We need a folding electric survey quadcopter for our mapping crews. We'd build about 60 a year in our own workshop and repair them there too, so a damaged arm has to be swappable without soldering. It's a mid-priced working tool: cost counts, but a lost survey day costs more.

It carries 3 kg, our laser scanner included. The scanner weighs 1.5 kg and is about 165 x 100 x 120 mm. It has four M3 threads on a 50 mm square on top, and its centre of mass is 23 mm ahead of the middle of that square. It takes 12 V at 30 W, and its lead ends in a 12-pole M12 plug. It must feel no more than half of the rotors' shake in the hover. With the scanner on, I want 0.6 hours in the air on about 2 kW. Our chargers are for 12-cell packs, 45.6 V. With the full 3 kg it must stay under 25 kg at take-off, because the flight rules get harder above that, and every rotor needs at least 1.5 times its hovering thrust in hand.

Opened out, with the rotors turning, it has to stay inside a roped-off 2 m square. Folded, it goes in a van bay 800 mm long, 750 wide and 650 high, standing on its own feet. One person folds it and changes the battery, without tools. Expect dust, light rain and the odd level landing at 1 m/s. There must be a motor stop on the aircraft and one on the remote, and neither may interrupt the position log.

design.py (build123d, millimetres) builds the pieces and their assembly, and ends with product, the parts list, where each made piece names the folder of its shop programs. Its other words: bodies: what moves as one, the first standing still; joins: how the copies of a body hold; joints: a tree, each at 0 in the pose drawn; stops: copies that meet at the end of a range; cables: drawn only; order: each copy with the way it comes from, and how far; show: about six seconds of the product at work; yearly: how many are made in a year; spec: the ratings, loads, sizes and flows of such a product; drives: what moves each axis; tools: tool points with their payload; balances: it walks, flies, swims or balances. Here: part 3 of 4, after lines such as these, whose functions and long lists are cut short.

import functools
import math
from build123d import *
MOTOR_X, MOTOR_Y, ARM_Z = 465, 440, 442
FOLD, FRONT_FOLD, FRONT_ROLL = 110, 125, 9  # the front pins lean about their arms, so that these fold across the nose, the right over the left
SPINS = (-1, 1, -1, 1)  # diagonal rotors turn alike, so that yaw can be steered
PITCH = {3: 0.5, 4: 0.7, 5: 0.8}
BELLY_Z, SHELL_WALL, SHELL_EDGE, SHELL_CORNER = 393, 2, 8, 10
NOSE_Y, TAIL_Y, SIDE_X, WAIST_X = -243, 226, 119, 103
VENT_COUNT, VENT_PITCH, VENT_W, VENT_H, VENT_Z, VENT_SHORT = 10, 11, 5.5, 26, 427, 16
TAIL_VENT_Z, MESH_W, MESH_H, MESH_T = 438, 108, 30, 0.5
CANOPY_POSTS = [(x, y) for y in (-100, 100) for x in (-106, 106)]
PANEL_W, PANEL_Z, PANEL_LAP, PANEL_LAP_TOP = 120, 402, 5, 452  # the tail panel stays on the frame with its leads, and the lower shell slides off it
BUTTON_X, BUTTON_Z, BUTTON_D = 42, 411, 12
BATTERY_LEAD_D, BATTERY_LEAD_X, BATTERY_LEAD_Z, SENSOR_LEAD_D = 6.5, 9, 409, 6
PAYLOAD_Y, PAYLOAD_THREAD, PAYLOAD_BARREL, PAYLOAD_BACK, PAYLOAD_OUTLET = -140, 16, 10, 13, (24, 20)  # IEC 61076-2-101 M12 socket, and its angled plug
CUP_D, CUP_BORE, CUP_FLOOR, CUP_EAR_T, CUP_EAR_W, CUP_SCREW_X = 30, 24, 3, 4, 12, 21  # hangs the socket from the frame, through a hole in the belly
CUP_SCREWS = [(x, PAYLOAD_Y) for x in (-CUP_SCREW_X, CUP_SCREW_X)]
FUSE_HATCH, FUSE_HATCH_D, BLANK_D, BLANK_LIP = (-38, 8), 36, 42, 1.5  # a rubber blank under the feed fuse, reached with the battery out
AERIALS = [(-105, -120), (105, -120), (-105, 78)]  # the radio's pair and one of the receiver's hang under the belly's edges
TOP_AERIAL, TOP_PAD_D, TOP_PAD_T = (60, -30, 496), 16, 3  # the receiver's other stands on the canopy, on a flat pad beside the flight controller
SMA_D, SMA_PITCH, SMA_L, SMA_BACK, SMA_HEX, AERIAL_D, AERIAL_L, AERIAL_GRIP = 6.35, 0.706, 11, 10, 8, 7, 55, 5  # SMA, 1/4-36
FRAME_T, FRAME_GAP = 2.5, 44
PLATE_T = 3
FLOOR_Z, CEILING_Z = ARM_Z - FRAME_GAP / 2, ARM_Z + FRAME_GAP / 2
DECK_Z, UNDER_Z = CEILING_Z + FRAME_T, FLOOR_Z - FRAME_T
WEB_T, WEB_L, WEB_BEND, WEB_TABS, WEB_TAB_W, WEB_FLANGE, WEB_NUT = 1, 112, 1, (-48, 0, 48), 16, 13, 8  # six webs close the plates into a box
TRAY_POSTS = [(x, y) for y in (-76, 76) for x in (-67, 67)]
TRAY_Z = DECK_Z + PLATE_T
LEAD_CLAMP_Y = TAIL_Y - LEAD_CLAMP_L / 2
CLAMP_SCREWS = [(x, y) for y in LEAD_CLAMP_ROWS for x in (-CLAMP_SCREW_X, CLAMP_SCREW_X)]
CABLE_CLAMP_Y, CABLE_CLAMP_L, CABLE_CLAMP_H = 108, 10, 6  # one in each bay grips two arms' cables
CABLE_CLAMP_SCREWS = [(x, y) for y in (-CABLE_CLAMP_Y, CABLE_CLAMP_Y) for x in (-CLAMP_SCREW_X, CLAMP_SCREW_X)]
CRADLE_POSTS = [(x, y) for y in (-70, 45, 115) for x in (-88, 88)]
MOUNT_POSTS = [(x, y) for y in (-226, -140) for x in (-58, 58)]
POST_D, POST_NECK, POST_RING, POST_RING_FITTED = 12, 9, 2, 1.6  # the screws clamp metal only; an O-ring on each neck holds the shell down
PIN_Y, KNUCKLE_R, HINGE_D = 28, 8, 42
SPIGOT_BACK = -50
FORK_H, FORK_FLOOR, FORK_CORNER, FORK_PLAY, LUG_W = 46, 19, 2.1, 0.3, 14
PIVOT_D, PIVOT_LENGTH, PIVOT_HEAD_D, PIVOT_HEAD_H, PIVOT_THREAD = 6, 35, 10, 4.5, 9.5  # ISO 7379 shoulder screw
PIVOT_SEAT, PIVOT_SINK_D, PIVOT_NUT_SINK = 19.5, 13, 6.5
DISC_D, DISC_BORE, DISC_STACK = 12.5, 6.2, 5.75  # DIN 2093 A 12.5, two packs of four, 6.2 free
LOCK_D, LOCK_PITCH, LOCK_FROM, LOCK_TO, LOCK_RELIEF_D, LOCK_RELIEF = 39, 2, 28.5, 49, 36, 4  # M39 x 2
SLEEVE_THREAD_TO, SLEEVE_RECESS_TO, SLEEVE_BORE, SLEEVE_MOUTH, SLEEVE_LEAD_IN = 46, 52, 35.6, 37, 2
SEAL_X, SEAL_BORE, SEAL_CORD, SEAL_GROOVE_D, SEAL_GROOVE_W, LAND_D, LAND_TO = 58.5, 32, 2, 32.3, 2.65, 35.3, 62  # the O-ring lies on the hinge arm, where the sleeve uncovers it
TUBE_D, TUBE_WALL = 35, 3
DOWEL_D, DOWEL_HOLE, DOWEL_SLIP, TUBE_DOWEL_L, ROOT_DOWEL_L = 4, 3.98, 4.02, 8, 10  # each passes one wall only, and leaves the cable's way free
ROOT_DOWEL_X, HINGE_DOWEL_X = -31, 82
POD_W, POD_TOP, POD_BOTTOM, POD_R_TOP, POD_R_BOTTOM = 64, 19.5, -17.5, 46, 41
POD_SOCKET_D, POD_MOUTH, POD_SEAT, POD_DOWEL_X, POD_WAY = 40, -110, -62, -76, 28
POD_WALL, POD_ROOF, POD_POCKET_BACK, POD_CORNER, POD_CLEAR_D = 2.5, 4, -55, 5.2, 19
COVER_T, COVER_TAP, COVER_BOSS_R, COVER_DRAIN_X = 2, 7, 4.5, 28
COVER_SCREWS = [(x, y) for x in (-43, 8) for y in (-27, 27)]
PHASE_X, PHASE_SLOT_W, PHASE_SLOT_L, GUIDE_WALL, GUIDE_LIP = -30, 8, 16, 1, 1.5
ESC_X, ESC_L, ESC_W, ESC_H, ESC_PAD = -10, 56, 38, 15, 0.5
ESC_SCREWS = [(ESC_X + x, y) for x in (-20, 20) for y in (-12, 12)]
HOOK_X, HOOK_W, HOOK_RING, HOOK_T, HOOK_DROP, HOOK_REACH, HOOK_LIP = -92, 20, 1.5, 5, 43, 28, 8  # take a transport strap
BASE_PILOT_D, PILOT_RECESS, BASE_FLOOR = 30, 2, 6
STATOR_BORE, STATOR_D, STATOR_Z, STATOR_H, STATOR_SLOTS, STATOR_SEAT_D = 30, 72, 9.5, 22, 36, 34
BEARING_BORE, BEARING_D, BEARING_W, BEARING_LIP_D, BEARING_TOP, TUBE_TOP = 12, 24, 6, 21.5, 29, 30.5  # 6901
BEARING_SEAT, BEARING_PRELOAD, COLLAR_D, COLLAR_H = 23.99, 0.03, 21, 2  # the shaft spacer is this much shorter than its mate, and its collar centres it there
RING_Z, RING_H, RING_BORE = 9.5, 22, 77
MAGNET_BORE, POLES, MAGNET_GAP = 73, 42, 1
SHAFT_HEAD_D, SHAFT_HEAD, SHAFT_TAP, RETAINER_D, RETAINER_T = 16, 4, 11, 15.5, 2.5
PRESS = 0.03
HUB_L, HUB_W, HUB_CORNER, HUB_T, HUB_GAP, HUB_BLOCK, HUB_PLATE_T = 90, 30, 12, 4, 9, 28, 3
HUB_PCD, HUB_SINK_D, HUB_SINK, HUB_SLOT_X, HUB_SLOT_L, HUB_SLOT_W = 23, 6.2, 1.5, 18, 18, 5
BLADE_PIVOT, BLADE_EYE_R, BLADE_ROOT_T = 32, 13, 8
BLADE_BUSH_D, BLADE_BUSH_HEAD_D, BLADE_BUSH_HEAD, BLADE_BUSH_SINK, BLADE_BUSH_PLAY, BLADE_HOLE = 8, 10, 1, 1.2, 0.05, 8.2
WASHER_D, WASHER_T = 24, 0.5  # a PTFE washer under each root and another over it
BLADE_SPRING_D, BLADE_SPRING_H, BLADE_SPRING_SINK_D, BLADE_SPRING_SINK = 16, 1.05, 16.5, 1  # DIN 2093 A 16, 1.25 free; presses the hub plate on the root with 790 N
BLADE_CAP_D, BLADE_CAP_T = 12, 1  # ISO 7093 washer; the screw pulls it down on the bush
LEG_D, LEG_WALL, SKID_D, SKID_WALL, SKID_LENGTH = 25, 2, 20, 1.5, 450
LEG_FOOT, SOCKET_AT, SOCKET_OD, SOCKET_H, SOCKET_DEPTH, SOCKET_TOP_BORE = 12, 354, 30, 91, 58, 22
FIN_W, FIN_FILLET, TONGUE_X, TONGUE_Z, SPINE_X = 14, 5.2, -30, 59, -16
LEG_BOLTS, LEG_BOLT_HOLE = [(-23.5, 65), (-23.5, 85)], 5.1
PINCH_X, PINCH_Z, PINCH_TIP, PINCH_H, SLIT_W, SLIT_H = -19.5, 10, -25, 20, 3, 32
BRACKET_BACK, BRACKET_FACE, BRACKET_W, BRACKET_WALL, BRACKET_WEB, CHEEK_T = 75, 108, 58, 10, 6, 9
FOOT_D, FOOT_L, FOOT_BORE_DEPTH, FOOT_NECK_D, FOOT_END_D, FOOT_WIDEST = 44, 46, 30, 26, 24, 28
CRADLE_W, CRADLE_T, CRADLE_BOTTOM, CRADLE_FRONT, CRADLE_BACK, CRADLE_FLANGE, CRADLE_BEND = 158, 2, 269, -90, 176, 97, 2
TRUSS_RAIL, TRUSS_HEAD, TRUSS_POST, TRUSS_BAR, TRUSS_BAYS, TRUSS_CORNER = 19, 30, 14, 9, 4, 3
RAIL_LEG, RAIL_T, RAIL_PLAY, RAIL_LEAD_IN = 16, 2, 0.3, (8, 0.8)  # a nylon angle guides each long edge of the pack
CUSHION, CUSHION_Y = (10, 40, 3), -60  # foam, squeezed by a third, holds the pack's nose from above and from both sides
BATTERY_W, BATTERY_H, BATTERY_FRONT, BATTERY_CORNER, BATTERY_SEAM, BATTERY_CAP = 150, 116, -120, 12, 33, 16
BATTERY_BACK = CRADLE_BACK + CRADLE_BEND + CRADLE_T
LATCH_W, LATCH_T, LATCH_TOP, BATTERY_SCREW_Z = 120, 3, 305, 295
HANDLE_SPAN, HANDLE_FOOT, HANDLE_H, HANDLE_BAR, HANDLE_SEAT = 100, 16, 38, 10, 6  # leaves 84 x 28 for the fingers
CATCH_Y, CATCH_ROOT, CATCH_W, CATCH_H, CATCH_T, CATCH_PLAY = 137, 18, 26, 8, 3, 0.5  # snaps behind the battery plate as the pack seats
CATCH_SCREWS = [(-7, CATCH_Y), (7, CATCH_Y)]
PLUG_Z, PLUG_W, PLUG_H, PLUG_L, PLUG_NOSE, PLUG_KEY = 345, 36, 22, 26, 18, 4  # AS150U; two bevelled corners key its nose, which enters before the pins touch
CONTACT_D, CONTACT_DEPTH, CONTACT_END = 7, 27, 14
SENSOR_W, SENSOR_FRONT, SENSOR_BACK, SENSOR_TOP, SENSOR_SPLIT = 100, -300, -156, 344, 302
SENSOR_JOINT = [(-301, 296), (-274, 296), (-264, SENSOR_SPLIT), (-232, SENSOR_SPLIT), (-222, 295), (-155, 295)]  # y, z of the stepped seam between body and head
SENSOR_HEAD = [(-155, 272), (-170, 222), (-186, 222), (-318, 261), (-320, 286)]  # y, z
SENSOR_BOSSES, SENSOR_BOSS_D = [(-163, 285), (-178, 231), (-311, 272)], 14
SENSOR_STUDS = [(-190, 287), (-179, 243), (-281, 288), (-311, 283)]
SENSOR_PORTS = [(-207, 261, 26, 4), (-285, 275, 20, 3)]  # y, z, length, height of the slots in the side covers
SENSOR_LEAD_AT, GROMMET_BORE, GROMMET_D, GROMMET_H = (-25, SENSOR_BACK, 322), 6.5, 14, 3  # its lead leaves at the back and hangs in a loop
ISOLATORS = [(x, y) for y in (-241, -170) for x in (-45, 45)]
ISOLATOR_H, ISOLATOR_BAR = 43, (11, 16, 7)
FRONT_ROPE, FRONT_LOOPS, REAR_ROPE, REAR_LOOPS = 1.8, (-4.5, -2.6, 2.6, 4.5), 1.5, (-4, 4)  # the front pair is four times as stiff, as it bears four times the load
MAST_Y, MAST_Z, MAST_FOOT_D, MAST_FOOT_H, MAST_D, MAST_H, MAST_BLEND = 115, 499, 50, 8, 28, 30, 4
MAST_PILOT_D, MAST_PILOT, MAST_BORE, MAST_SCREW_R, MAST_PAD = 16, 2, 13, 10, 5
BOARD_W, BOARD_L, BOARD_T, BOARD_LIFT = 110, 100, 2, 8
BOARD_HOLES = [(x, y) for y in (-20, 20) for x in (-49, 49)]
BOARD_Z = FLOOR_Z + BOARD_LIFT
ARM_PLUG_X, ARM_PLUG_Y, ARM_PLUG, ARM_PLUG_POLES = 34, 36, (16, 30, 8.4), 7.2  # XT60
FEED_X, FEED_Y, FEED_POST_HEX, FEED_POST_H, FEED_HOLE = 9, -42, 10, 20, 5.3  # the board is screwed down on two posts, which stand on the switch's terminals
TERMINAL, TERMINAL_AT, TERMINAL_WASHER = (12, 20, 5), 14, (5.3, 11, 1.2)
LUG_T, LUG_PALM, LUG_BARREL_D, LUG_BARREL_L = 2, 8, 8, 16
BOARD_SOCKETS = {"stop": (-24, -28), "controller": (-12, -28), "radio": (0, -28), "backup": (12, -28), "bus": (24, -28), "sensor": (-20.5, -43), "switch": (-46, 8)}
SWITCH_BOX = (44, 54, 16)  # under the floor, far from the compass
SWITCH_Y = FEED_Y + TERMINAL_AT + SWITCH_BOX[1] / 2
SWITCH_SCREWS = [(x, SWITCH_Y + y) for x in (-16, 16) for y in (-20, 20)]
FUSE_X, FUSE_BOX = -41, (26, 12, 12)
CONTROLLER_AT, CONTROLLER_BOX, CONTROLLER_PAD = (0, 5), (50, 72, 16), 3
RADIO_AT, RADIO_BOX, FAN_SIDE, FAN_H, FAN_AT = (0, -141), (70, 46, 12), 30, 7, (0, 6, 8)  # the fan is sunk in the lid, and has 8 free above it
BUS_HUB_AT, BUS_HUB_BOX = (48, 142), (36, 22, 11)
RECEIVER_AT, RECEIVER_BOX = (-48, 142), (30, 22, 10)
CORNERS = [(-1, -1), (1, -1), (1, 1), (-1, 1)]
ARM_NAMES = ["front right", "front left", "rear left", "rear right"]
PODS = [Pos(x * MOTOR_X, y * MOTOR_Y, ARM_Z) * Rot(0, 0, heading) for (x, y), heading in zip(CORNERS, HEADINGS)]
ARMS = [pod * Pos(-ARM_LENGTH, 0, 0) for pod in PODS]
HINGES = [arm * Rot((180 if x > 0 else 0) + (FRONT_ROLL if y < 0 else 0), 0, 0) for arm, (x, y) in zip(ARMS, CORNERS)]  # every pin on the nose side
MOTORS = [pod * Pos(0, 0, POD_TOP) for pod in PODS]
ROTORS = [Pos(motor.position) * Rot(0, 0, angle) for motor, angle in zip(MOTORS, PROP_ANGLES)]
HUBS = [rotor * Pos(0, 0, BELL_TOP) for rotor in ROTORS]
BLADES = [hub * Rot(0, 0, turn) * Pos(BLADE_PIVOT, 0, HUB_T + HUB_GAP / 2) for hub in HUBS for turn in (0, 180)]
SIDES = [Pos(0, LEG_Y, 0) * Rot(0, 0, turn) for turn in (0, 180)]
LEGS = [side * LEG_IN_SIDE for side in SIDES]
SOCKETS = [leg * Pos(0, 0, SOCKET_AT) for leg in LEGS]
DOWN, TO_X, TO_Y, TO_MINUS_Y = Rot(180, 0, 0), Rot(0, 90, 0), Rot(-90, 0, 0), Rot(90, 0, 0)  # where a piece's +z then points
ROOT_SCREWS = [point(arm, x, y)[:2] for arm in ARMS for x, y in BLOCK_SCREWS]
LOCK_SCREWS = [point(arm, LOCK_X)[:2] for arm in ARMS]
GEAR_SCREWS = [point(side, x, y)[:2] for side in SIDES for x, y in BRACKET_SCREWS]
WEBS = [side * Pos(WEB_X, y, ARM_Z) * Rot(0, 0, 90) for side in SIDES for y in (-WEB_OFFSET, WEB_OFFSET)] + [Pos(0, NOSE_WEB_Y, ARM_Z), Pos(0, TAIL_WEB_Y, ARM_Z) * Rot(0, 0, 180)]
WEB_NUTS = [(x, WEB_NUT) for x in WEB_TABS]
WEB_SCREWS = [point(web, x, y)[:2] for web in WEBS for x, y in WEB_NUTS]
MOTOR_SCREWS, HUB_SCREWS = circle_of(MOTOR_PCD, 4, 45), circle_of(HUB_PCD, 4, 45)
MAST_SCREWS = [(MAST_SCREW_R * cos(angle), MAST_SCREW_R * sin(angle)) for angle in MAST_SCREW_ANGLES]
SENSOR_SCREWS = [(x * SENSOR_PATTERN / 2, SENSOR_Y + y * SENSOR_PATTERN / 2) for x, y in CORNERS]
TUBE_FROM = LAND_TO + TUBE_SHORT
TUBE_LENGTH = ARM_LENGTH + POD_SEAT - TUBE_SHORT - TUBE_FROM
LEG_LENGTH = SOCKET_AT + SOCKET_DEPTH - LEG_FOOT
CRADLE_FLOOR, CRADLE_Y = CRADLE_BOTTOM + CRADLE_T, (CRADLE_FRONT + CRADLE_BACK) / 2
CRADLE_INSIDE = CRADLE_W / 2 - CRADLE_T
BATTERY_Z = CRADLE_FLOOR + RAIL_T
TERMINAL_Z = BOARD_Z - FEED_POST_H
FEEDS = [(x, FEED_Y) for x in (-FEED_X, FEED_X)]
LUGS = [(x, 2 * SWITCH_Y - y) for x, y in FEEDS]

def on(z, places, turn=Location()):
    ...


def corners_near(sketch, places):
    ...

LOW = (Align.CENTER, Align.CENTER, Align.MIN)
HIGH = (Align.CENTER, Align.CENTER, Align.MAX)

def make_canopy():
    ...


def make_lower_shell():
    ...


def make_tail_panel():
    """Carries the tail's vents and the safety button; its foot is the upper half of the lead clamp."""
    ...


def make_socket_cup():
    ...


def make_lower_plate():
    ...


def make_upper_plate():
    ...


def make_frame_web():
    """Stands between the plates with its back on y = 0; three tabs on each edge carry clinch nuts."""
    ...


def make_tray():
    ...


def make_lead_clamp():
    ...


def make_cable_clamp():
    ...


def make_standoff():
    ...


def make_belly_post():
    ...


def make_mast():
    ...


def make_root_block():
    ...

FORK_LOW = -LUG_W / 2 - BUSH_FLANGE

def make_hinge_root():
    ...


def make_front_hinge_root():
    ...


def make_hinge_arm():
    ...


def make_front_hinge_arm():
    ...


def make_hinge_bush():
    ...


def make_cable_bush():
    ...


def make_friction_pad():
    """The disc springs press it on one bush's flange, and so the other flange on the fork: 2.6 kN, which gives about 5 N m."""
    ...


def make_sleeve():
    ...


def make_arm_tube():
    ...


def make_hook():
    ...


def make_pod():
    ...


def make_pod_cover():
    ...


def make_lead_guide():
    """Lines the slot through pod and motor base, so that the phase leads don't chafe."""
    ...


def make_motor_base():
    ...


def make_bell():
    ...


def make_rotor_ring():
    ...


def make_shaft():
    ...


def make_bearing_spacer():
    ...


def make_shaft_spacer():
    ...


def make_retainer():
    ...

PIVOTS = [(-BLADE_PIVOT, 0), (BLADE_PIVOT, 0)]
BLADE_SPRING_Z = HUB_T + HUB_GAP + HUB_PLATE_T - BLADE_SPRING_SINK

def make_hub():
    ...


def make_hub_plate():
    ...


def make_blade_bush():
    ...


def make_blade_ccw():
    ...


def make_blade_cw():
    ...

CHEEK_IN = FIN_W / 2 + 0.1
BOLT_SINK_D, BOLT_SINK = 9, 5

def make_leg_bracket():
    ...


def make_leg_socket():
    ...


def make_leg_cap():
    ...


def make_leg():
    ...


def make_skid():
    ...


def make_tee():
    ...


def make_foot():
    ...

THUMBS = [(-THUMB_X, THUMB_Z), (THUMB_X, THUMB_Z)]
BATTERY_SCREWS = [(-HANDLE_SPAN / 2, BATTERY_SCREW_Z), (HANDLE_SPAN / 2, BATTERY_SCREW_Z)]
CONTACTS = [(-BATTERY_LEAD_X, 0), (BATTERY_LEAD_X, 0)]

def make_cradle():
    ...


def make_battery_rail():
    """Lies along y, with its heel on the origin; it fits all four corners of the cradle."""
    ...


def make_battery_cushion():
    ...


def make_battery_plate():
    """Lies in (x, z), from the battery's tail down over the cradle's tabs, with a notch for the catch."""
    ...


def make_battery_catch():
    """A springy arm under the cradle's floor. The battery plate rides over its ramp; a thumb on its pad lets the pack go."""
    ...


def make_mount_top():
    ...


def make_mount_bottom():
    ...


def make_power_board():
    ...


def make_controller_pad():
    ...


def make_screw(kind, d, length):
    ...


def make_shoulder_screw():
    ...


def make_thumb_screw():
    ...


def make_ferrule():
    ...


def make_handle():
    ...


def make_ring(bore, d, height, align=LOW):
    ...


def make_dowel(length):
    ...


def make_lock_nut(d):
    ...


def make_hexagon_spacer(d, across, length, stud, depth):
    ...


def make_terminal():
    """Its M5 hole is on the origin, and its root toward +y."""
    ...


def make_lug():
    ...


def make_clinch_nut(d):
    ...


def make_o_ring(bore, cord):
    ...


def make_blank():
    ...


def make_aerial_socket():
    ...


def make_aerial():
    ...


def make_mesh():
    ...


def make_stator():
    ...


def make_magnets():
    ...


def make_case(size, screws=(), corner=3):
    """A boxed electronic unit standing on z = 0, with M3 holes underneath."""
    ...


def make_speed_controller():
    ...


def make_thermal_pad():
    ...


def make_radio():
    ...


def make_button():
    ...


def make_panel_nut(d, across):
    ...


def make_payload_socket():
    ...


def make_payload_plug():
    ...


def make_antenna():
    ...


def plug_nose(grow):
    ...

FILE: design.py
def make_battery():
    pocket, tail = plug_nose(0.2), Pos(0, BATTERY_BACK, PLUG_Z) * TO_Y
    with BuildPart() as battery:
        with BuildSketch(Plane.XY.offset(BATTERY_Z)) as plan, Locations((0, (BATTERY_FRONT + BATTERY_BACK) / 2)):
            RectangleRounded(BATTERY_W, BATTERY_BACK - BATTERY_FRONT, BATTERY_CORNER)
        extrude(amount=BATTERY_H)
        fillet(battery.edges().group_by(Axis.Z)[0] + battery.edges().group_by(Axis.Z)[-1], 4)
        with BuildSketch(Plane.XY.offset(BATTERY_Z + BATTERY_SEAM)), Locations((0, (BATTERY_FRONT + BATTERY_BACK) / 2)):
            Rectangle(BATTERY_W + 4, BATTERY_BACK - BATTERY_FRONT + 4)
            RectangleRounded(BATTERY_W - 3, BATTERY_BACK - BATTERY_FRONT - 3, BATTERY_CORNER - 1.5, mode=Mode.SUBTRACT)
        extrude(amount=2, mode=Mode.SUBTRACT)
        with BuildSketch(Plane.XZ.offset(-BATTERY_FRONT - BATTERY_CAP)), Locations((0, BATTERY_Z + BATTERY_H / 2)):  # the seam of the nose's cap
            Rectangle(BATTERY_W + 4, BATTERY_H + 4)
            RectangleRounded(BATTERY_W - 2, BATTERY_H - 2, 3, mode=Mode.SUBTRACT)
        extrude(amount=1.5, mode=Mode.SUBTRACT)
        with Locations(*(Pos(x, BATTERY_BACK, z) * TO_Y for x, z in BATTERY_SCREWS)):
            Hole(2, 8)
        extrude(tail * pocket, PLUG_NOSE + 1, dir=(0, -1, 0), mode=Mode.SUBTRACT)
        with Locations(tail), Locations(*CONTACTS):
            Hole(CONTACT_D / 2, CONTACT_DEPTH)
    return battery.part


def make_battery_plug():
    nose = plug_nose(0)
    with BuildPart() as plug:
        Box(PLUG_W, PLUG_H, PLUG_L, align=LOW)
        fillet(plug.edges().filter_by(Axis.Z), 4)
        extrude(nose, PLUG_NOSE, dir=(0, 0, -1))
        with Locations(*CONTACTS):
            Hole(CONTACT_D / 2)
    return plug.part


def make_contact():
    with BuildPart() as contact:
        Cylinder(CONTACT_D / 2, CONTACT_END, align=LOW)
        Cylinder((CONTACT_D + PRESS) / 2, CONTACT_DEPTH, align=HIGH)
    return contact.part


def make_isolator(rope, loops):
    bar = ISOLATOR_BAR[2]
    with BuildPart() as isolator:
        with Locations((0, 0, 0), (0, 0, ISOLATOR_H - bar)):
            Box(*ISOLATOR_BAR, align=LOW)
        with Locations(*((x, 0, ISOLATOR_H / 2) for x in loops)):
            Torus((ISOLATOR_H - bar) / 2, rope / 2, rotation=(0, 90, 0))
        Hole(1.5)
    return isolator.part


def make_sensor_body():
    with BuildPart() as body:
        with BuildSketch(Plane.YZ):
            Polygon(*SENSOR_JOINT, (SENSOR_JOINT[-1][0], SENSOR_TOP), (SENSOR_JOINT[0][0], SENSOR_TOP), align=None)
        extrude(amount=SENSOR_W, both=True)
        with BuildSketch(Plane.XY.offset(SENSOR_TOP)), Locations((0, (SENSOR_FRONT + SENSOR_BACK) / 2)):
            RectangleRounded(SENSOR_W, SENSOR_BACK - SENSOR_FRONT, 4)
        extrude(amount=-SENSOR_TOP, mode=Mode.INTERSECT)
        chamfer(body.edges().group_by(Axis.Z)[-1], 1.5)
        with Locations(Pos(0, SENSOR_FRONT, SENSOR_SPLIT + 9) * TO_MINUS_Y):  # connector panel and card slot
            Box(SENSOR_W - 12, 23, 1.5, align=HIGH, mode=Mode.SUBTRACT)
            with Locations((5, 0)):
                Box(24, 5, 5, align=HIGH, mode=Mode.SUBTRACT)
        with Locations(*on(SENSOR_TOP, SENSOR_SCREWS)):
            Hole(1.5, 7)
    return body.part


def make_sensor_head():
    (y0, z0), (y1, z1) = SENSOR_HEAD[2:4]
    with BuildPart() as head:
        with BuildSketch(Plane.YZ) as side:
            Polygon(*reversed(SENSOR_JOINT + SENSOR_HEAD), align=None)
            fillet(corners_near(side, SENSOR_HEAD), 6)
        extrude(amount=SENSOR_W / 2 - 1, both=True)
        chamfer(head.faces().filter_by(Axis.X).edges().filter_by(lambda e: e.center().Z < SENSOR_JOINT[-1][1] - 1), 1.5)
        with Locations(*((0, y, z) for y, z in ((-321, 278), (-312, 291)))):  # cooling grooves
            Box(SENSOR_W - 8, 6, 2.5, mode=Mode.SUBTRACT)
        for x, turn in ((1, TO_X), (-1, Rot(0, -90, 0))):  # corner bosses and screw heads of the side covers
            for places, d, height in ((SENSOR_BOSSES, SENSOR_BOSS_D, 1.5), (SENSOR_BOSSES, 7, 3), (SENSOR_STUDS, 6, 1.5)):
                with Locations(*(Pos(x * (SENSOR_W / 2 - 4), y, z) * turn for y, z in places)):
                    Cylinder(d / 2, 3 + height, align=LOW)
            for y, z, length, height in SENSOR_PORTS:
                with BuildSketch(Plane.YZ.offset(x * (SENSOR_W / 2 - 1))), Locations((y, z)):
                    SlotOverall(length, height)
                extrude(amount=1.5, both=True, mode=Mode.SUBTRACT)
        with Locations(Pos(0, -318, 283) * TO_MINUS_Y):  # status lamp
            Cylinder(2.5, 3, align=LOW)
        with Locations(Pos(0, (y0 + y1) / 2, (z0 + z1) / 2) * Rot(math.degrees(math.atan((z1 - z0) / (y1 - y0))), 0, 0) * DOWN):  # scanner window
            Hole(32, 2)
    return head.part


# ================================================================ assembly
def around(places, *inner):
    """Each inner place in each of the outer ones."""
    return [place * local for place in places for local in inner]


def faces_of_frame(places):
    """Screw places on top of the deck, then under the floor."""
    return on(DECK_Z, places) + on(UNDER_Z, places, DOWN)


SENSOR_MOUNT_Z = SENSOR_TOP + PLATE_T + ISOLATOR_H
BEARINGS = around(MOTORS, Pos(0, 0, -PILOT_RECESS), Pos(0, 0, BEARING_TOP - BEARING_W))
RETAINER_Z = BEARING_PRELOAD - PILOT_RECESS
COVER_Z = POD_BOTTOM - COVER_T
FEET = around(LEGS, Pos(0, SKID_LENGTH / 2 - FOOT_BORE_DEPTH, 0) * TO_Y, Pos(0, FOOT_BORE_DEPTH - SKID_LENGTH / 2, 0) * TO_MINUS_Y)
ARM_PLUGS = [Pos(x * ARM_PLUG_X, y * (ARM_PLUG_Y + ARM_PLUG[1] / 2), BOARD_Z + BOARD_T) for x, y in CORNERS]
ON_TAIL = Pos(0, BATTERY_BACK + LATCH_T, 0)
PIVOTS_OF_ARMS = around(HINGES, Pos(0, PIN_Y, 0))
WEB_CLINCH = on(WEB_T - FRAME_GAP / 2, WEB_NUTS) + on(FRAME_GAP / 2 - WEB_T, WEB_NUTS, DOWN)
CABLE_CLAMP_Z = FLOOR_Z + CABLE_CLAMP_H
RAILS = [Pos(x * CRADLE_INSIDE, CRADLE_Y, z) * turn * Rot(0, 0, 90 - 90 * x) for z, turn in ((CRADLE_FLOOR, Location()), (BELLY_Z, DOWN)) for x in (-1, 1)]
CUSHIONS = [*(Pos(x * CRADLE_INSIDE, CRADLE_FRONT + TRUSS_POST / 2, BATTERY_Z + BATTERY_H / 2) * Rot(0, -90 * x, 90) for x in (-1, 1)),
            *(Pos(x * (CRADLE_INSIDE - RAIL_LEG + CUSHION[0] / 2), CUSHION_Y, BELLY_Z - RAIL_T) * DOWN for x in (-1, 1))]
TERMINAL_WASHERS = on(BOARD_Z + BOARD_T, FEEDS) + on(TERMINAL_Z + LUG_T, LUGS)
PAYLOAD_Z = BELLY_Z + CUP_FLOOR
AERIAL_SOCKETS = on(BELLY_Z + SHELL_WALL, AERIALS) + [Pos(*TOP_AERIAL) * Pos(0, 0, -TOP_PAD_T) * DOWN]

if __name__ == "__main__":
    root_block, rear_root, front_root, rear_hinge, front_hinge = make_root_block(), make_hinge_root(), make_front_hinge_root(), make_hinge_arm(), make_front_hinge_arm()
    hinge_bush, sleeve, battery_rail, cushion = make_hinge_bush(), make_sleeve(), make_battery_rail(), make_battery_cushion()
    friction_pad, disc_springs, hinge_nut, seal = make_friction_pad(), make_ring(DISC_BORE, DISC_D, DISC_STACK, HIGH), make_lock_nut(5), make_o_ring(SEAL_BORE, SEAL_CORD)
    frame_web, web_nut, cable_clamp, post_ring, washer = make_frame_web(), make_clinch_nut(3), make_cable_clamp(), make_o_ring(POST_NECK, POST_RING), make_ring(4.3, 9, 0.8)
    arm_tube, hook, pod, pod_cover, lead_guide, cable_bush = make_arm_tube(), make_hook(), make_pod(), make_pod_cover(), make_lead_guide(), make_cable_bush()
    motor_base, bell, rotor_ring, shaft, spacer, retainer = make_motor_base(), make_bell(), make_rotor_ring(), make_shaft(), make_bearing_spacer(), make_retainer()
    hub, hub_plate, blade_bush, blade_cw, blade_ccw = make_hub(), make_hub_plate(), make_blade_bush(), make_blade_cw(), make_blade_ccw()
    leg_bracket, leg_socket, leg_cap, leg, skid, tee, foot = make_leg_bracket(), make_leg_socket(), make_leg_cap(), make_leg(), make_skid(), make_tee(), make_foot()
    shaft_spacer, bearing_spring = make_shaft_spacer(), make_ring(20, BEARING_D - 0.2, WASHER_T, HIGH)

    standoff, belly_post, stator, magnets = make_standoff(), make_belly_post(), make_stator(), make_magnets()
    front_isolator, rear_isolator = make_isolator(FRONT_ROPE, FRONT_LOOPS), make_isolator(REAR_ROPE, REAR_LOOPS)
    shoulder_screw, thumb_screw, ferrule, lock_nut, clinch_nut, mesh = make_shoulder_screw(), make_thumb_screw(), make_ferrule(), make_lock_nut(3), make_clinch_nut(4), make_mesh()
    root_dowel, tube_dowel, insert, board_spacer = make_dowel(ROOT_DOWEL_L), make_dowel(TUBE_DOWEL_L), make_ring(3, 4, 6, HIGH), make_hexagon_spacer(3, 5.5, BOARD_LIFT, 8, 6)
    inner_ring, outer_ring = make_ring(BEARING_BORE, 15.8, BEARING_W), make_ring(16.4, BEARING_D, BEARING_W)
    slip_washer, blade_spring, blade_cap = make_ring(BLADE_HOLE, WASHER_D, WASHER_T), make_ring(BLADE_HOLE, BLADE_SPRING_D, BLADE_SPRING_H), make_ring(4.3, BLADE_CAP_D, BLADE_CAP_T)
    terminal, terminal_washer, lug, feed_post = make_terminal(), make_ring(*TERMINAL_WASHER), make_lug(), make_hexagon_spacer(5, FEED_POST_HEX, FEED_POST_H, 6, 10)
    aerial_socket, aerial_nut, aerial = make_aerial_socket(), make_panel_nut(SMA_D, SMA_HEX), make_aerial()
    esc, thermal_pad = make_speed_controller(), make_thermal_pad()
    arm_plug, contact = make_case(ARM_PLUG, corner=1), make_contact()
    assembly = Compound(children=[
        Pos(0, 0, UNDER_Z) * make_lower_plate(),  # Lower plate-1
        Pos(0, 0, CEILING_Z) * make_upper_plate(),  # Upper plate-1
        make_lower_shell(),  # Lower shell-1
        make_tail_panel(),  # Tail panel-1
        make_canopy(),  # Canopy-1
        *[place * mesh for place in (Pos(0, NOSE_Y + SHELL_WALL, VENT_Z) * TO_Y, Pos(0, TAIL_Y - SHELL_WALL, TAIL_VENT_Z) * TO_MINUS_Y)],  # Vent mesh
        *[place * insert for place in on(BELLY_Z + SHELL_WALL, CANOPY_POSTS, DOWN)],  # Canopy insert
        *[place * make_screw("ISO7380", 3, 8) for place in on(BELLY_Z, CANOPY_POSTS, DOWN)],  # Canopy screw
        Pos(*FUSE_HATCH, BELLY_Z) * make_blank(),  # Fuse blank-1
        *[place * aerial_socket for place in AERIAL_SOCKETS],  # Aerial socket
        *[place * aerial_nut for place in on(BELLY_Z, AERIALS, DOWN) + [Pos(*TOP_AERIAL)]],  # Aerial nut
        *[place * aerial for place in around(AERIAL_SOCKETS, Pos(0, 0, -SMA_L))],  # Aerial
        *[place * web_nut for place in on(FLOOR_Z, CLAMP_SCREWS + CUP_SCREWS) + on(UNDER_Z, CABLE_CLAMP_SCREWS, DOWN)],  # Floor nut
        Pos(0, PAYLOAD_Y, BELLY_Z) * make_socket_cup(),  # Socket cup-1
        *[place * make_screw("ISO7380", 3, 8) for place in on(UNDER_Z - CUP_EAR_T, CUP_SCREWS, DOWN)],  # Cup screw
        Pos(0, PAYLOAD_Y, PAYLOAD_Z) * make_payload_socket(),  # Payload socket-1
        Pos(0, PAYLOAD_Y, BELLY_Z) * DOWN * make_panel_nut(PAYLOAD_THREAD, 19),  # Socket nut-1
        Pos(0, PAYLOAD_Y, PAYLOAD_Z - PAYLOAD_BARREL) * Rot(0, 0, 90) * make_payload_plug(),  # Payload plug-1
        Pos(0, LEAD_CLAMP_Y, BATTERY_LEAD_Z) * make_lead_clamp(),  # Lead clamp-1
        *[place * make_screw("ISO7380", 3, 20) for place in on(PANEL_Z, CLAMP_SCREWS, DOWN)],  # Clamp screw
        *[Pos(0, y, CABLE_CLAMP_Z) * turn * cable_clamp for turn in (Location(), DOWN) for y in (-CABLE_CLAMP_Y, CABLE_CLAMP_Y)],  # Cable clamp
        *[place * make_screw("ISO7380", 3, 16) for place in on(CABLE_CLAMP_Z + CABLE_CLAMP_H, CABLE_CLAMP_SCREWS)],  # Cable clamp screw
        *[place * frame_web for place in WEBS],  # Frame web
        *[place * web_nut for place in around(WEBS, *WEB_CLINCH)],  # Web nut
        *[place * make_screw("ISO7380", 3, 6) for place in faces_of_frame(WEB_SCREWS)],  # Web screw
        *[place * standoff for place in on(FLOOR_Z, TRAY_POSTS)],  # Standoff
        *[place * make_screw("ISO7380", 3, 10) for place in on(UNDER_Z, TRAY_POSTS, DOWN)],  # Standoff screw
        Pos(0, 0, DECK_Z) * make_tray(),  # Tray-1
        *[place * make_screw("ISO7380", 3, 12) for place in on(TRAY_Z, TRAY_POSTS)],  # Tray screw
        *[place * belly_post for place in on(BELLY_Z, CRADLE_POSTS + MOUNT_POSTS)],  # Belly post
        *[place * post_ring for place in on(BELLY_Z + SHELL_WALL + POST_RING_FITTED / 2, CRADLE_POSTS + MOUNT_POSTS)],  # Post O-ring
        *[place * make_screw("ISO7380", 4, 10) for place in on(FLOOR_Z, CRADLE_POSTS + MOUNT_POSTS)],  # Post screw
        *[place * root_block for place in ARMS],  # Root block
        *[place * make_screw("ISO7380", 4, 10) for place in faces_of_frame(ROOT_SCREWS)],  # Root screw
        *[place * front_root for place in HINGES[:2]],  # Front hinge root
        *[place * rear_root for place in HINGES[2:]],  # Hinge root
        *[place * cable_bush for place in around(ARMS, Pos(SPIGOT_BACK, 0, 0) * Rot(0, -90, 0))],  # Cable bush
        *[place * root_dowel for place in around(ARMS, Pos(ROOT_DOWEL_X, 0, FRAME_GAP / 2 - ROOT_DOWEL_L))],  # Root dowel
        *[place * make_screw("ISO7380", 4, 12) for place in faces_of_frame(LOCK_SCREWS)],  # Spigot screw
        *[place * friction_pad for place in around(PIVOTS_OF_ARMS, Pos(0, 0, -FORK_LOW))],  # Friction pad
        *[place * disc_springs for place in around(PIVOTS_OF_ARMS, Pos(0, 0, PIVOT_SEAT))],  # Disc spring stack
        *[place * shoulder_screw for place in around(PIVOTS_OF_ARMS, Pos(0, 0, PIVOT_SEAT))],  # Hinge screw
        *[place * hinge_nut for place in around(PIVOTS_OF_ARMS, Pos(0, 0, PIVOT_NUT_SINK - FORK_H / 2) * DOWN)],  # Hinge nut
        *[place * front_hinge for place in HINGES[:2]],  # Front hinge arm
        *[place * rear_hinge for place in HINGES[2:]],  # Hinge arm
        *[place * hinge_bush for place in around(PIVOTS_OF_ARMS, Pos(0, 0, LUG_W / 2), Pos(0, 0, -LUG_W / 2) * DOWN)],  # Hinge bush
        *[place * sleeve for place in HINGES],  # Lock sleeve
        *[place * seal for place in around(HINGES, Pos(SEAL_X, 0, 0) * TO_X)],  # Sleeve O-ring
        *[place * arm_tube for place in around(ARMS, Pos(TUBE_FROM, 0, 0))],  # Arm tube
        *[place * tube_dowel for place in around(ARMS, Pos(HINGE_DOWEL_X, 0, -TUBE_D / 2))],  # Hinge dowel
        *[place * tube_dowel for place in around(PODS, Pos(POD_DOWEL_X, 0, -POD_SOCKET_D / 2))],  # Pod dowel
        *[place * Pos(HOOK_X, 0, 0) * Rot(0, 0, turn) * hook for place, turn in zip(PODS[2:], (180, 0))],  # Stowage hook
        *[place * pod for place in PODS],  # Pod
        *[place * pod_cover for place in around(PODS, Pos(0, 0, COVER_Z))],  # Pod cover
        *[place * make_screw("ISO7380", 3, 8) for place in around(PODS, *on(COVER_Z, COVER_SCREWS, DOWN))],  # Cover screw
        *[place * thermal_pad for place in around(PODS, Pos(ESC_X, 0, POD_BOTTOM))],  # Thermal pad
        *[place * esc for place in around(PODS, Pos(ESC_X, 0, POD_BOTTOM + ESC_PAD))],  # Speed controller
        *[place * make_screw("ISO7380", 3, 8) for place in around(PODS, *on(COVER_Z, ESC_SCREWS, DOWN))],  # Controller screw
        *[place * motor_base for place in MOTORS],  # Motor base
        *[place * make_screw("ISO4762", 4, 10) for place in around(MOTORS, *on(-POD_ROOF, MOTOR_SCREWS, DOWN))],  # Motor screw
        *[place * lead_guide for place in around(MOTORS, Pos(PHASE_X, 0, -POD_ROOF))],  # Lead guide
        *[place * stator for place in around(MOTORS, Pos(0, 0, STATOR_Z))],  # Motor stator
        *[place * outer_ring for place in BEARINGS],  # Bearing outer ring
        *[place * inner_ring for place in around(MOTORS, Pos(0, 0, RETAINER_Z), Pos(0, 0, BEARING_TOP - BEARING_W))],  # Bearing inner ring
        *[place * bearing_spring for place in around(MOTORS, Pos(0, 0, -PILOT_RECESS))],  # Bearing wave washer
        *[place * spacer for place in around(MOTORS, Pos(0, 0, BEARING_W - PILOT_RECESS))],  # Bearing spacer
        *[place * shaft_spacer for place in around(ROTORS, Pos(0, 0, RETAINER_Z + BEARING_W))],  # Shaft spacer
        *[place * bell for place in ROTORS],  # Bell
        *[place * rotor_ring for place in around(ROTORS, Pos(0, 0, RING_Z))],  # Rotor ring
        *[place * magnets for place in around(ROTORS, Pos(0, 0, STATOR_Z))],  # Rotor magnets
        *[place * shaft for place in ROTORS],  # Motor shaft
        *[place * retainer for place in around(ROTORS, Pos(0, 0, RETAINER_Z - RETAINER_T))],  # Retainer
        *[place * make_screw("ISO7380", 5, 10) for place in around(ROTORS, Pos(0, 0, RETAINER_Z - RETAINER_T) * DOWN)],  # Retainer screw
        *[place * hub for place in HUBS],  # Hub
        *[place * hub_plate for place in around(HUBS, Pos(0, 0, HUB_T + HUB_GAP))],  # Hub plate
        *[place * make_screw("ISO7380", 3, 20) for place in around(HUBS, *on(HUB_T + HUB_GAP + HUB_PLATE_T - HUB_SINK, HUB_SCREWS))],  # Hub screw
        *[place * blade_bush for place in around(HUBS, *on(BLADE_BUSH_SINK, PIVOTS[::-1]))],  # Blade bush
        *[place * slip_washer for place in around(BLADES, Pos(0, 0, -HUB_GAP / 2), Pos(0, 0, BLADE_ROOT_T / 2))],  # Blade washer
        *[place * blade_spring for place in around(HUBS, *on(BLADE_SPRING_Z, PIVOTS[::-1]))],  # Blade spring
        *[place * blade_cap for place in around(HUBS, *on(BLADE_SPRING_Z + BLADE_SPRING_H, PIVOTS[::-1]))],  # Blade screw washer
        *[place * make_screw("ISO7380", 4, 12) for place in around(HUBS, *on(BLADE_SPRING_Z + BLADE_SPRING_H + BLADE_CAP_T, PIVOTS[::-1]))],  # Blade screw
        *[place * blade_cw for k, place in enumerate(BLADES) if SPINS[k // 2] < 0],  # Blade CW
        *[place * blade_ccw for k, place in enumerate(BLADES) if SPINS[k // 2] > 0],  # Blade CCW
        *[place * leg_bracket for place in around(SIDES, Pos(0, 0, ARM_Z))],  # Leg bracket
        *[place * make_screw("ISO7380", 4, 10) for place in faces_of_frame(GEAR_SCREWS)],  # Bracket screw
        *[place * leg_socket for place in SOCKETS],  # Leg socket
        *[place * make_screw("ISO4762", 5, 25) for place in around(SOCKETS, *(Pos(x, BOLT_SINK - CHEEK_IN - CHEEK_T, z) * TO_MINUS_Y for x, z in LEG_BOLTS))],  # Leg bolt
        *[place * make_screw("ISO4762", 4, 14) for place in around(SOCKETS, Pos(PINCH_X, -FIN_W / 2, PINCH_Z) * TO_MINUS_Y)],  # Pinch screw
        *[place * leg_cap for place in around(SOCKETS, Pos(0, 0, SOCKET_H))],  # Leg cap
        *[place * leg for place in around(LEGS, Pos(0, 0, LEG_FOOT) * Rot(0, -90, 0))],  # Leg
        *[place * tee for place in LEGS],  # Tee
        *[place * skid for place in around(LEGS, Pos(0, -SKID_LENGTH / 2, 0) * Rot(0, 0, 90))],  # Skid
        *[place * foot for place in FEET],  # Skid foot
        make_cradle(),  # Cradle-1
        *[place * battery_rail for place in RAILS],  # Battery rail
        *[place * cushion for place in CUSHIONS],  # Battery cushion
        *[place * washer for place in on(BELLY_Z - CRADLE_T, CRADLE_POSTS, DOWN)],  # Cradle washer
        *[place * make_screw("ISO7380", 4, 12) for place in on(BELLY_Z - CRADLE_T - 0.8, CRADLE_POSTS, DOWN)],  # Cradle screw
        make_battery_catch(),  # Battery catch-1
        *[place * make_screw("ISO10642", 3, 16) for place in on(CRADLE_FLOOR, CATCH_SCREWS)],  # Catch screw
        *[place * lock_nut for place in on(CRADLE_BOTTOM - CATCH_H, CATCH_SCREWS, DOWN)],  # Catch nut
        *[Pos(x, BATTERY_BACK - CRADLE_T, z) * TO_MINUS_Y * clinch_nut for x, z in THUMBS],  # Clinch nut
        make_battery(),  # Battery-1
        ON_TAIL * TO_MINUS_Y * make_battery_plate(),  # Battery plate-1
        ON_TAIL * Pos(0, 0, BATTERY_SCREW_Z) * TO_Y * make_handle(),  # Battery handle-1
        *[ON_TAIL * Pos(x, HANDLE_SEAT, z) * TO_Y * make_screw("ISO7380", 4, 16) for x, z in BATTERY_SCREWS],  # Battery screw
        *[ON_TAIL * Pos(x, 0, z) * TO_Y * ferrule for x, z in THUMBS],  # Screw ferrule
        *[ON_TAIL * Pos(x, 0, z) * TO_Y * thumb_screw for x, z in THUMBS],  # Thumb screw
        Pos(0, BATTERY_BACK, PLUG_Z) * TO_Y * make_battery_plug(),  # Battery plug-1
        *[Pos(x, BATTERY_BACK, PLUG_Z) * TO_Y * contact for x, _ in CONTACTS],  # Plug contact
        Pos(0, 0, SENSOR_MOUNT_Z) * make_mount_top(),  # Mount top plate-1
        *[place * make_screw("ISO7380", 4, 10) for place in on(SENSOR_MOUNT_Z, MOUNT_POSTS, DOWN)],  # Mount screw
        *[place * front_isolator for place in on(SENSOR_TOP + PLATE_T, ISOLATORS[:2])],  # Isolator
        *[place * rear_isolator for place in on(SENSOR_TOP + PLATE_T, ISOLATORS[2:])],  # Rear isolator
        *[place * make_screw("ISO10642", 3, 8) for place in on(BELLY_Z, ISOLATORS) + on(SENSOR_TOP, ISOLATORS, DOWN)],  # Isolator screw
        Pos(0, 0, SENSOR_TOP) * make_mount_bottom(),  # Mount bottom plate-1
        *[place * make_screw("ISO7380", 3, 8) for place in on(SENSOR_TOP + PLATE_T, SENSOR_SCREWS)],  # Sensor screw
        make_sensor_body(),  # Sensor body-1
        make_sensor_head(),  # Sensor head-1
        Pos(*SENSOR_LEAD_AT) * TO_Y * make_ring(GROMMET_BORE, GROMMET_D, GROMMET_H),  # Sensor grommet-1
        Pos(0, MAST_Y, MAST_Z) * make_mast(),  # Mast-1
        *[Pos(0, MAST_Y, 0) * place * make_screw("ISO4762", 3, 40) for place in on(MAST_Z - MAST_PAD, MAST_SCREWS, DOWN)],  # Mast screw
        Pos(0, MAST_Y, MAST_Z + MAST_H) * make_antenna(),  # Antenna-1
        Pos(0, 0, BOARD_Z) * make_power_board(),  # Power board-1
        *[place * board_spacer for place in on(FLOOR_Z, BOARD_HOLES)],  # Board spacer
        *[place * make_screw("ISO7380", 3, 6) for place in on(BOARD_Z + BOARD_T, BOARD_HOLES)],  # Board screw
        *[place * lock_nut for place in on(UNDER_Z, BOARD_HOLES, DOWN)],  # Board nut
        *[place * arm_plug for place in ARM_PLUGS],  # Arm plug
        Pos(0, SWITCH_Y, UNDER_Z) * DOWN * make_case(SWITCH_BOX, [(x, y - SWITCH_Y) for x, y in SWITCH_SCREWS]),  # Power switch-1
        *[place * terminal for place in on(TERMINAL_Z, FEEDS) + on(TERMINAL_Z, LUGS, Rot(0, 0, 180))],  # Switch terminal
        *[place * feed_post for place in on(TERMINAL_Z, FEEDS)],  # Feed post
        *[place * lug for place in on(TERMINAL_Z, LUGS)],  # Cable lug
        *[place * terminal_washer for place in TERMINAL_WASHERS],  # Terminal washer
        *[place * make_screw("ISO7380", 5, 10) for place in around(TERMINAL_WASHERS, Pos(0, 0, TERMINAL_WASHER[2]))],  # Terminal screw
        *[place * make_screw("ISO7380", 3, 8) for place in on(FLOOR_Z, SWITCH_SCREWS)],  # Switch screw
        Pos(FUSE_X, BOARD_SOCKETS["switch"][1], UNDER_Z) * DOWN * make_case(FUSE_BOX),  # Feed fuse-1
        Pos(BUTTON_X, TAIL_Y, BUTTON_Z) * TO_Y * make_button(),  # Safety button-1
        Pos(BUTTON_X, TAIL_Y - SHELL_WALL, BUTTON_Z) * TO_MINUS_Y * make_panel_nut(BUTTON_D, 14),  # Button nut-1
        Pos(*CONTROLLER_AT, TRAY_Z) * make_controller_pad(),  # Controller pad-1
        Pos(*CONTROLLER_AT, TRAY_Z + CONTROLLER_PAD) * make_case(CONTROLLER_BOX, corner=4),  # Flight controller-1
        Pos(*RADIO_AT, DECK_Z) * make_radio(),  # Radio-1
        Pos(*BUS_HUB_AT, DECK_Z) * make_case(BUS_HUB_BOX),  # Bus hub-1
        Pos(*RECEIVER_AT, DECK_Z) * make_case(RECEIVER_BOX),  # Receiver-1
    ])


# ================================================================ product
def copies(name, *numbers):
    return [f"{name}-{n}" for n in numbers]


def first(name, count, start=1):
    return copies(name, *range(start, start + count))


def of(name, k, each=1):
    """The copies of a piece that belong to arm or leg k."""
    return first(name, each, k * each + 1)


def one(name, k):
    return f"{name}-{k + 1}"


def made(folder, material, finish, **more):
    return {"folder": folder, "material": material, "finish": finish, **more}


def unit(name, finish, grams, **more):
    return {"bought": name, "finish": finish, "grams": grams, **more}


def thread(d, start, end, male=False, pitch=None):
    return {"male": male, "d": d, "pitch": pitch or PITCH[d], "from": list(start), "to": list(end)}


AL6061, AL7075, AL5052, LAMINATE = "aluminium 6061-T6", "aluminium 7075-T6", "aluminium 5052-H32", "phenolic laminate"
DARK, JET, RED, SILVER, PALE_BLUE = (f"{colour} anodised aluminium" for colour in ("#45474a", "#1c1d1e", "#a3302a", "#a9aba8", "#b4b6c6"))
DARK_PAINT, BLACK, GREY, BLADE_GREY, CARBON = "#45474a paint", "#1c1d1e plastic", "#9a9c99 paint", "#5a5c5c plastic", "#45474a plastic"
MOTOR_KIT = f"frameless outrunner motor {STATOR_D}{STATOR_H}, {STATOR_SLOTS} slots, {POLES} poles, 85 rpm/V, 48 V 1700 W"
POWER_SWITCH = "solid-state power switch 100 V 150 A with current sensor, fuse, remote stop input and M5 terminals"
PANEL_SCREW = "captive panel screw M4, floating, spring-loaded, self-clinching"
ISOLATOR_THREADS = [thread(3, (0, 0, z), (0, 0, z + ISOLATOR_BAR[2])) for z in (0, ISOLATOR_H - ISOLATOR_BAR[2])]
LOCK_THREAD = [thread(LOCK_D, (LOCK_FROM, 0, 0), (LOCK_TO, 0, 0), True, LOCK_PITCH)]
PIECES = {
    "Canopy": made("canopy", "PA12", GREY),
    "Lower shell": made("lower_shell", "PA12", GREY),
    "Tail panel": made("tail_panel", "PA12", GREY),
    "Socket cup": made("socket_cup", "PA12", BLACK),
    "Lower plate": made("lower_plate", AL7075, JET),
    "Upper plate": made("upper_plate", AL7075, JET),
    "Frame web": made("frame_web", AL5052, JET),
    "Tray": made("tray", LAMINATE, BLACK),
    "Lead clamp": made("lead_clamp", "PA12", BLACK),
    "Cable clamp": made("cable_clamp", "PA12", BLACK),
    "Standoff": made("standoff", AL6061, RED),
    "Belly post": made("belly_post", AL6061, "aluminium"),
    "Root block": made("root_block", AL6061, RED),
    "Hinge root": made("hinge_root", AL7075, DARK),
    "Front hinge root": made("front_hinge_root", AL7075, DARK),
    "Hinge arm": made("hinge_arm", AL7075, DARK, threads=LOCK_THREAD),
    "Front hinge arm": made("front_hinge_arm", AL7075, DARK, threads=LOCK_THREAD),
    "Friction pad": made("friction_pad", "stainless steel 303", "stainless steel"),
    "Hinge bush": made("hinge_bush", "phosphor bronze", "bronze"),
    "Cable bush": made("cable_bush", "PA12", BLACK),
    "Lock sleeve": made("lock_sleeve", AL6061, DARK, threads=[thread(LOCK_D, (LOCK_FROM, 0, 0), (SLEEVE_THREAD_TO, 0, 0), False, LOCK_PITCH)]),
    "Stowage hook": made("stowage_hook", "PA12", DARK_PAINT),
    "Pod": made("pod", AL6061, DARK),
    "Pod cover": made("pod_cover", AL5052, DARK),
    "Lead guide": made("lead_guide", "PA12", BLACK),
    "Motor base": made("motor_base", AL6061, SILVER),
    "Bearing spacer": made("bearing_spacer", AL6061, "aluminium"),
    "Shaft spacer": made("shaft_spacer", AL6061, "aluminium"),
    "Bell": made("bell", AL6061, SILVER),
    "Rotor ring": made("rotor_ring", "mild steel S235", "#3a3c3c paint"),
    "Motor shaft": made("motor_shaft", "stainless steel 420", "stainless steel"),
    "Retainer": made("retainer", "stainless steel 303", "stainless steel"),
    "Hub": made("hub", AL7075, DARK),
    "Hub plate": made("hub_plate", AL7075, DARK),
    "Blade bush": made("blade_bush", "stainless steel 303", "stainless steel"),
    "Leg bracket": made("leg_bracket", AL6061, DARK),
    "Leg socket": made("leg_socket", AL6061, DARK),
    "Leg cap": made("leg_cap", "PA12", DARK_PAINT),
    "Tee": made("tee", AL6061, JET),
    "Skid foot": made("skid_foot", "rubber EPDM", "#404242 rubber"),
    "Cradle": made("cradle", AL5052, PALE_BLUE),
    "Battery plate": made("battery_plate", AL5052, PALE_BLUE),
    "Battery rail": made("battery_rail", "PA12", BLACK),
    "Battery cushion": made("battery_cushion", "foam", "black foam"),
    "Battery catch": made("battery_catch", "PA12", BLACK),
    "Mount top plate": made("mount_top", LAMINATE, "#353738 plastic"),
    "Mount bottom plate": made("mount_bottom", LAMINATE, "#353738 plastic"),
    "Mast": made("mast", AL6061, DARK),
    "Power board": made("power_board", "FR4", "green"),
    "Controller pad": made("controller_pad", "foam", "black foam"),
    "Arm tube": unit(f"pull-wound carbon tube {TUBE_D} x {TUBE_WALL}, 120 GPa along it, cut to {TUBE_LENGTH:g} and drilled", CARBON, 138),
    "Leg": unit(f"roll-wrapped carbon tube {LEG_D} x {LEG_WALL}, cut to {LEG_LENGTH:g}", CARBON, 90),
    "Skid": unit(f"roll-wrapped carbon tube {SKID_D} x {SKID_WALL}, cut to {SKID_LENGTH:g}", CARBON, 61),
    **{f"Blade {hand}": unit(f"carbon folding propeller blade 33 inch, {hand}, 4000 rpm, sold in balanced pairs", BLADE_GREY, 50) for hand in ("CW", "CCW")},
    "Motor stator": unit(MOTOR_KIT, "copper", 410, material="copper"),  # steel laminations with a copper winding
    "Rotor magnets": unit(MOTOR_KIT, "nickel", 64, material="steel"),  # the neodymium magnets are drawn as one ring
    "Speed controller": unit("potted brushless motor controller ESC 80 V 80 A, CAN, with overvoltage cut-off", "black plastic", 70, threads=[thread(3, (x - ESC_X, y, 0), (x - ESC_X, y, 6)) for x, y in ESC_SCREWS]),
    "Thermal pad": unit("thermal pad 56 x 38 x 0.5, punched", "grey rubber", 2, material="silicone"),
    "Bearing outer ring": {"bought": "BEARING 6901"},  # sealed on both sides, 2RS; balls and seals are left out
    "Bearing inner ring": {"bought": "BEARING 6901"},
    "Battery": unit("cased lithium battery 12S 45.6 V 32 Ah 160 A with protection and thermistor", "#2e3030 plastic", 6400, threads=[thread(4, (x, BATTERY_BACK, z), (x, BATTERY_BACK - 8, z)) for x, z in BATTERY_SCREWS]),  # the threads are blind inserts in the case's wall; case and cells are drawn as one
    "Battery plug": unit("AS150U anti-spark plug 150 A", "black plastic", 14),
    "Plug contact": unit("AS150U anti-spark plug 150 A", "brass", 8, material="brass C360"),
    "Arm plug": unit("XT60PW socket with XT60 plug 60 A", "yellow plastic", 9),
    "Power switch": unit(POWER_SWITCH, "#2a2c2e paint", 110, threads=[thread(3, (x, y - SWITCH_Y, 0), (x, y - SWITCH_Y, 6)) for x, y in SWITCH_SCREWS]),
    "Switch terminal": unit(POWER_SWITCH, "copper", 10, material="copper", threads=[thread(5, (0, 0, 0), (0, 0, -TERMINAL[2]))]),

    "Feed post": unit(f"hexagon spacer M5 x {FEED_POST_H}, {FEED_POST_HEX} across flats, male and female, tinned", "nickel", 14, material="brass C360",
                      threads=[thread(5, (0, 0, 0), (0, 0, -6), True), thread(5, (0, 0, FEED_POST_H), (0, 0, FEED_POST_H - 10))]),
    "Cable lug": unit("crimped ring terminal 10 mm2, M5, tinned", "nickel", 5, material="copper"),
    "Terminal washer": unit("DIN 6796 conical spring washer M5, tinned", "nickel", 0.7, material="spring steel"),  # drawn flat, as tightened
    "Feed fuse": unit("sealed in-line fuse holder with blade fuse 80 V 4 A", "black plastic", 8),
    "Safety button": unit("latching push button switch 12 mm, 48 V 0.5 A", "red plastic", 6, threads=[thread(BUTTON_D, (0, 0, 0), (0, 0, -10), True, 1)]),  # body and plunger are drawn as one
    "Button nut": unit("panel nut M12 x 1", "nickel", 1, material="brass C360", threads=[thread(BUTTON_D, (0, 0, 0), (0, 0, 2.5), False, 1)]),
    "Payload socket": unit("M12 panel socket, 12 poles, 30 V 3 A, with three leads", "nickel", 22, material="brass C360", threads=[thread(PAYLOAD_THREAD, (0, 0, 0), (0, 0, -PAYLOAD_BARREL), True, 1.5), thread(12, (0, 0, -PAYLOAD_BARREL), (0, 0, -2), False, 1)]),
    "Socket nut": unit("panel nut M16 x 1.5", "nickel", 2, material="brass C360", threads=[thread(PAYLOAD_THREAD, (0, 0, 0), (0, 0, 2.5), False, 1.5)]),
    "Payload plug": unit("M12 angled plug, 12 poles, 30 V 3 A", "black plastic", 16, threads=[thread(12, (0, 0, 0), (0, 0, 6), True, 1)]),  # its coupling nut is drawn as one with it
    "Flight controller": unit("flight controller 5 V 4 W with two power inputs, two IMUs and barometer", "#23282e paint", 90),
    "Radio": unit("data and video radio 12 V 8 W with fan and two aerial ports", "black plastic", 80),
    "Aerial": unit("stub dipole aerial 2.4 GHz, SMA", "black plastic", 7, threads=[thread(SMA_D, (0, 0, 0), (0, 0, AERIAL_GRIP), False, SMA_PITCH)]),
    "Aerial socket": unit("SMA bulkhead jack with RG178 lead and plug", "brass", 5, material="brass C360", threads=[thread(SMA_D, (0, 0, 0), (0, 0, -SMA_L), True, SMA_PITCH)]),
    "Aerial nut": unit("SMA panel nut 1/4-36", "brass", 0.4, material="brass C360", threads=[thread(SMA_D, (0, 0, 0), (0, 0, 2.5), False, SMA_PITCH)]),
    "Bus hub": unit("CAN bus hub 5 V", "black plastic", 15),
    "Receiver": unit("control receiver 5 V 0.5 W with two aerial ports", "black plastic", 12),
    "Antenna": unit("RTK GNSS antenna with receiver and compass 5 V 1 W", "#45474a plastic", 95, threads=[thread(3, (x, y, 0), (x, y, 7)) for x, y in MAST_SCREWS]),
    "Sensor body": unit("airborne laser scanner 12 V 30 W", "#151614 paint", 600, threads=[thread(3, (x, y, SENSOR_TOP), (x, y, SENSOR_TOP - 7)) for x, y in SENSOR_SCREWS]),
    "Sensor head": unit("airborne laser scanner 12 V 30 W", "#8d8a86 paint", 900),  # body and head are two housings of one rigid unit
    "Sensor grommet": unit("airborne laser scanner 12 V 30 W", "black rubber", 1, material="rubber EPDM"),  # seals and grips the scanner's own lead
    **{name: unit(f"compact wire rope isolator {ISOLATOR_H} mm, M3, {len(loops)} loops of {rope} mm 7x19 rope, {rate} N/mm", "#3c3e3e paint", grams, material="stainless steel 304", threads=ISOLATOR_THREADS)
       for name, rope, loops, rate, grams in (("Isolator", FRONT_ROPE, FRONT_LOOPS, 5.7, 12), ("Rear isolator", REAR_ROPE, REAR_LOOPS, 1.4, 9))},
    "Vent mesh": unit("stainless wire mesh 108 x 30", "stainless steel", 3, material="stainless steel 304"),
    "Fuse blank": unit(f"blanking grommet {FUSE_HATCH_D} x {SHELL_WALL}", "black rubber", 3, material="rubber EPDM"),
    "Sleeve O-ring": {"bought": f"ORING {SEAL_BORE}x{SEAL_CORD}"},
    "Post O-ring": {"bought": f"ORING {POST_NECK}x{POST_RING}"},
    "Hinge screw": unit("ISO 7379 shoulder screw 6 x 35, M5, class 12.9, zinc flake", "zinc steel", 12, material="alloy steel 42CrMo4", threads=[thread(5, (0, 0, -PIVOT_LENGTH), (0, 0, -PIVOT_LENGTH - PIVOT_THREAD), True)]),
    "Disc spring stack": unit("DIN 2093 A 12.5 disc springs, two packs of four, 6.2 free, 2600 N at 5.75", "zinc steel", 4, material="spring steel"),  # drawn as one ring, at its fitted height
    "Thumb screw": unit(PANEL_SCREW, "stainless steel", 6, material="stainless steel 304", threads=[thread(4, (0, 0, 0), (0, 0, -8), True)]),
    "Screw ferrule": unit(PANEL_SCREW, "stainless steel", 3, material="stainless steel 304"),
    "Battery handle": unit("bridge handle, 100 between M4 holes, 500 N", "black plastic", 28, material="PA6-GF30"),
    "Bearing wave washer": unit("wave spring washer 20 x 23.8 x 0.3, 4 waves, 1.0 free, 60 N at 0.5", "steel", 0.3, material="spring steel", flexible=True),  # keeps the outer rings up against their lip; drawn flat, at its fitted height
    "Blade spring": unit("DIN 2093 A 16 disc spring, 1.25 free, 790 N at 1.05", "zinc steel", 1, material="spring steel"),  # drawn flat, at its fitted height
    "Blade screw washer": unit("ISO 7093 large washer M4", "#303132 stainless steel", 0.8, material="stainless steel 304"),
    "Blade washer": unit(f"PTFE washer {BLADE_HOLE} x {WASHER_D} x {WASHER_T}", "white plastic", 0.4, material="PTFE"),
    "Board spacer": unit("hexagon spacer M3 x 8, male and female", "nickel", 1.6, material="brass C360", threads=[thread(3, (0, 0, 0), (0, 0, -8), True), thread(3, (0, 0, BOARD_LIFT), (0, 0, BOARD_LIFT - 6))]),
    "Canopy insert": {"bought": "INSERT M3x6"},
    "Clinch nut": {"bought": "CLINCH M4"},
    "Web nut": {"bought": "CLINCH M3"},
    "Floor nut": {"bought": "CLINCH M3"},  # of the hardened grade, for 7075
    **{name: {"bought": size, "material": "stainless steel 304", "finish": "#303132 stainless steel"} for name, size in {  # A2, blackened
        "Root dowel": f"ISO2338 {DOWEL_D}x{ROOT_DOWEL_L}", "Hinge dowel": f"ISO2338 {DOWEL_D}x{TUBE_DOWEL_L}", "Pod dowel": f"ISO2338 {DOWEL_D}x{TUBE_DOWEL_L}", "Hinge nut": "ISO7040 M5",
        "Web screw": "ISO7380 M3x6", "Cable clamp screw": "ISO7380 M3x16", "Cradle washer": "ISO7089 M4", "Catch screw": "ISO10642 M3x16", "Catch nut": "ISO10511 M3",
        "Board nut": "ISO10511 M3", "Cup screw": "ISO7380 M3x8", "Terminal screw": "ISO7380 M5x10", "Canopy screw": "ISO7380 M3x8", "Standoff screw": "ISO7380 M3x10", "Post screw": "ISO7380 M4x10", "Root screw": "ISO7380 M4x10", "Spigot screw": "ISO7380 M4x12",
        "Cover screw": "ISO7380 M3x8", "Controller screw": "ISO7380 M3x8", "Motor screw": "ISO4762 M4x10", "Retainer screw": "ISO7380 M5x10", "Hub screw": "ISO7380 M3x20", "Blade screw": "ISO7380 M4x12",
        "Bracket screw": "ISO7380 M4x10", "Leg bolt": "ISO4762 M5x25", "Pinch screw": "ISO4762 M4x14", "Cradle screw": "ISO7380 M4x12", "Battery screw": "ISO7380 M4x16", "Mount screw": "ISO7380 M4x10",
        "Isolator screw": "ISO10642 M3x8", "Sensor screw": "ISO7380 M3x8", "Mast screw": "ISO4762 M3x40", "Board screw": "ISO7380 M3x6", "Tray screw": "ISO7380 M3x12", "Clamp screw": "ISO7380 M3x20", "Switch screw": "ISO7380 M3x8"}.items()},
}

UP, BELOW, AFT, FORE = [0, 0, 1], [0, 0, -1], [0, 1, 0], [0, -1, 0]
ARM_BODIES = [f"{name} arm" for name in ARM_NAMES]
ROOT_COPIES, HINGE_COPIES, FOLDS = first("Front hinge root", 2) + first("Hinge root", 2), first("Front hinge arm", 2) + first("Hinge arm", 2), (FRONT_FOLD, FRONT_FOLD, FOLD, FOLD)
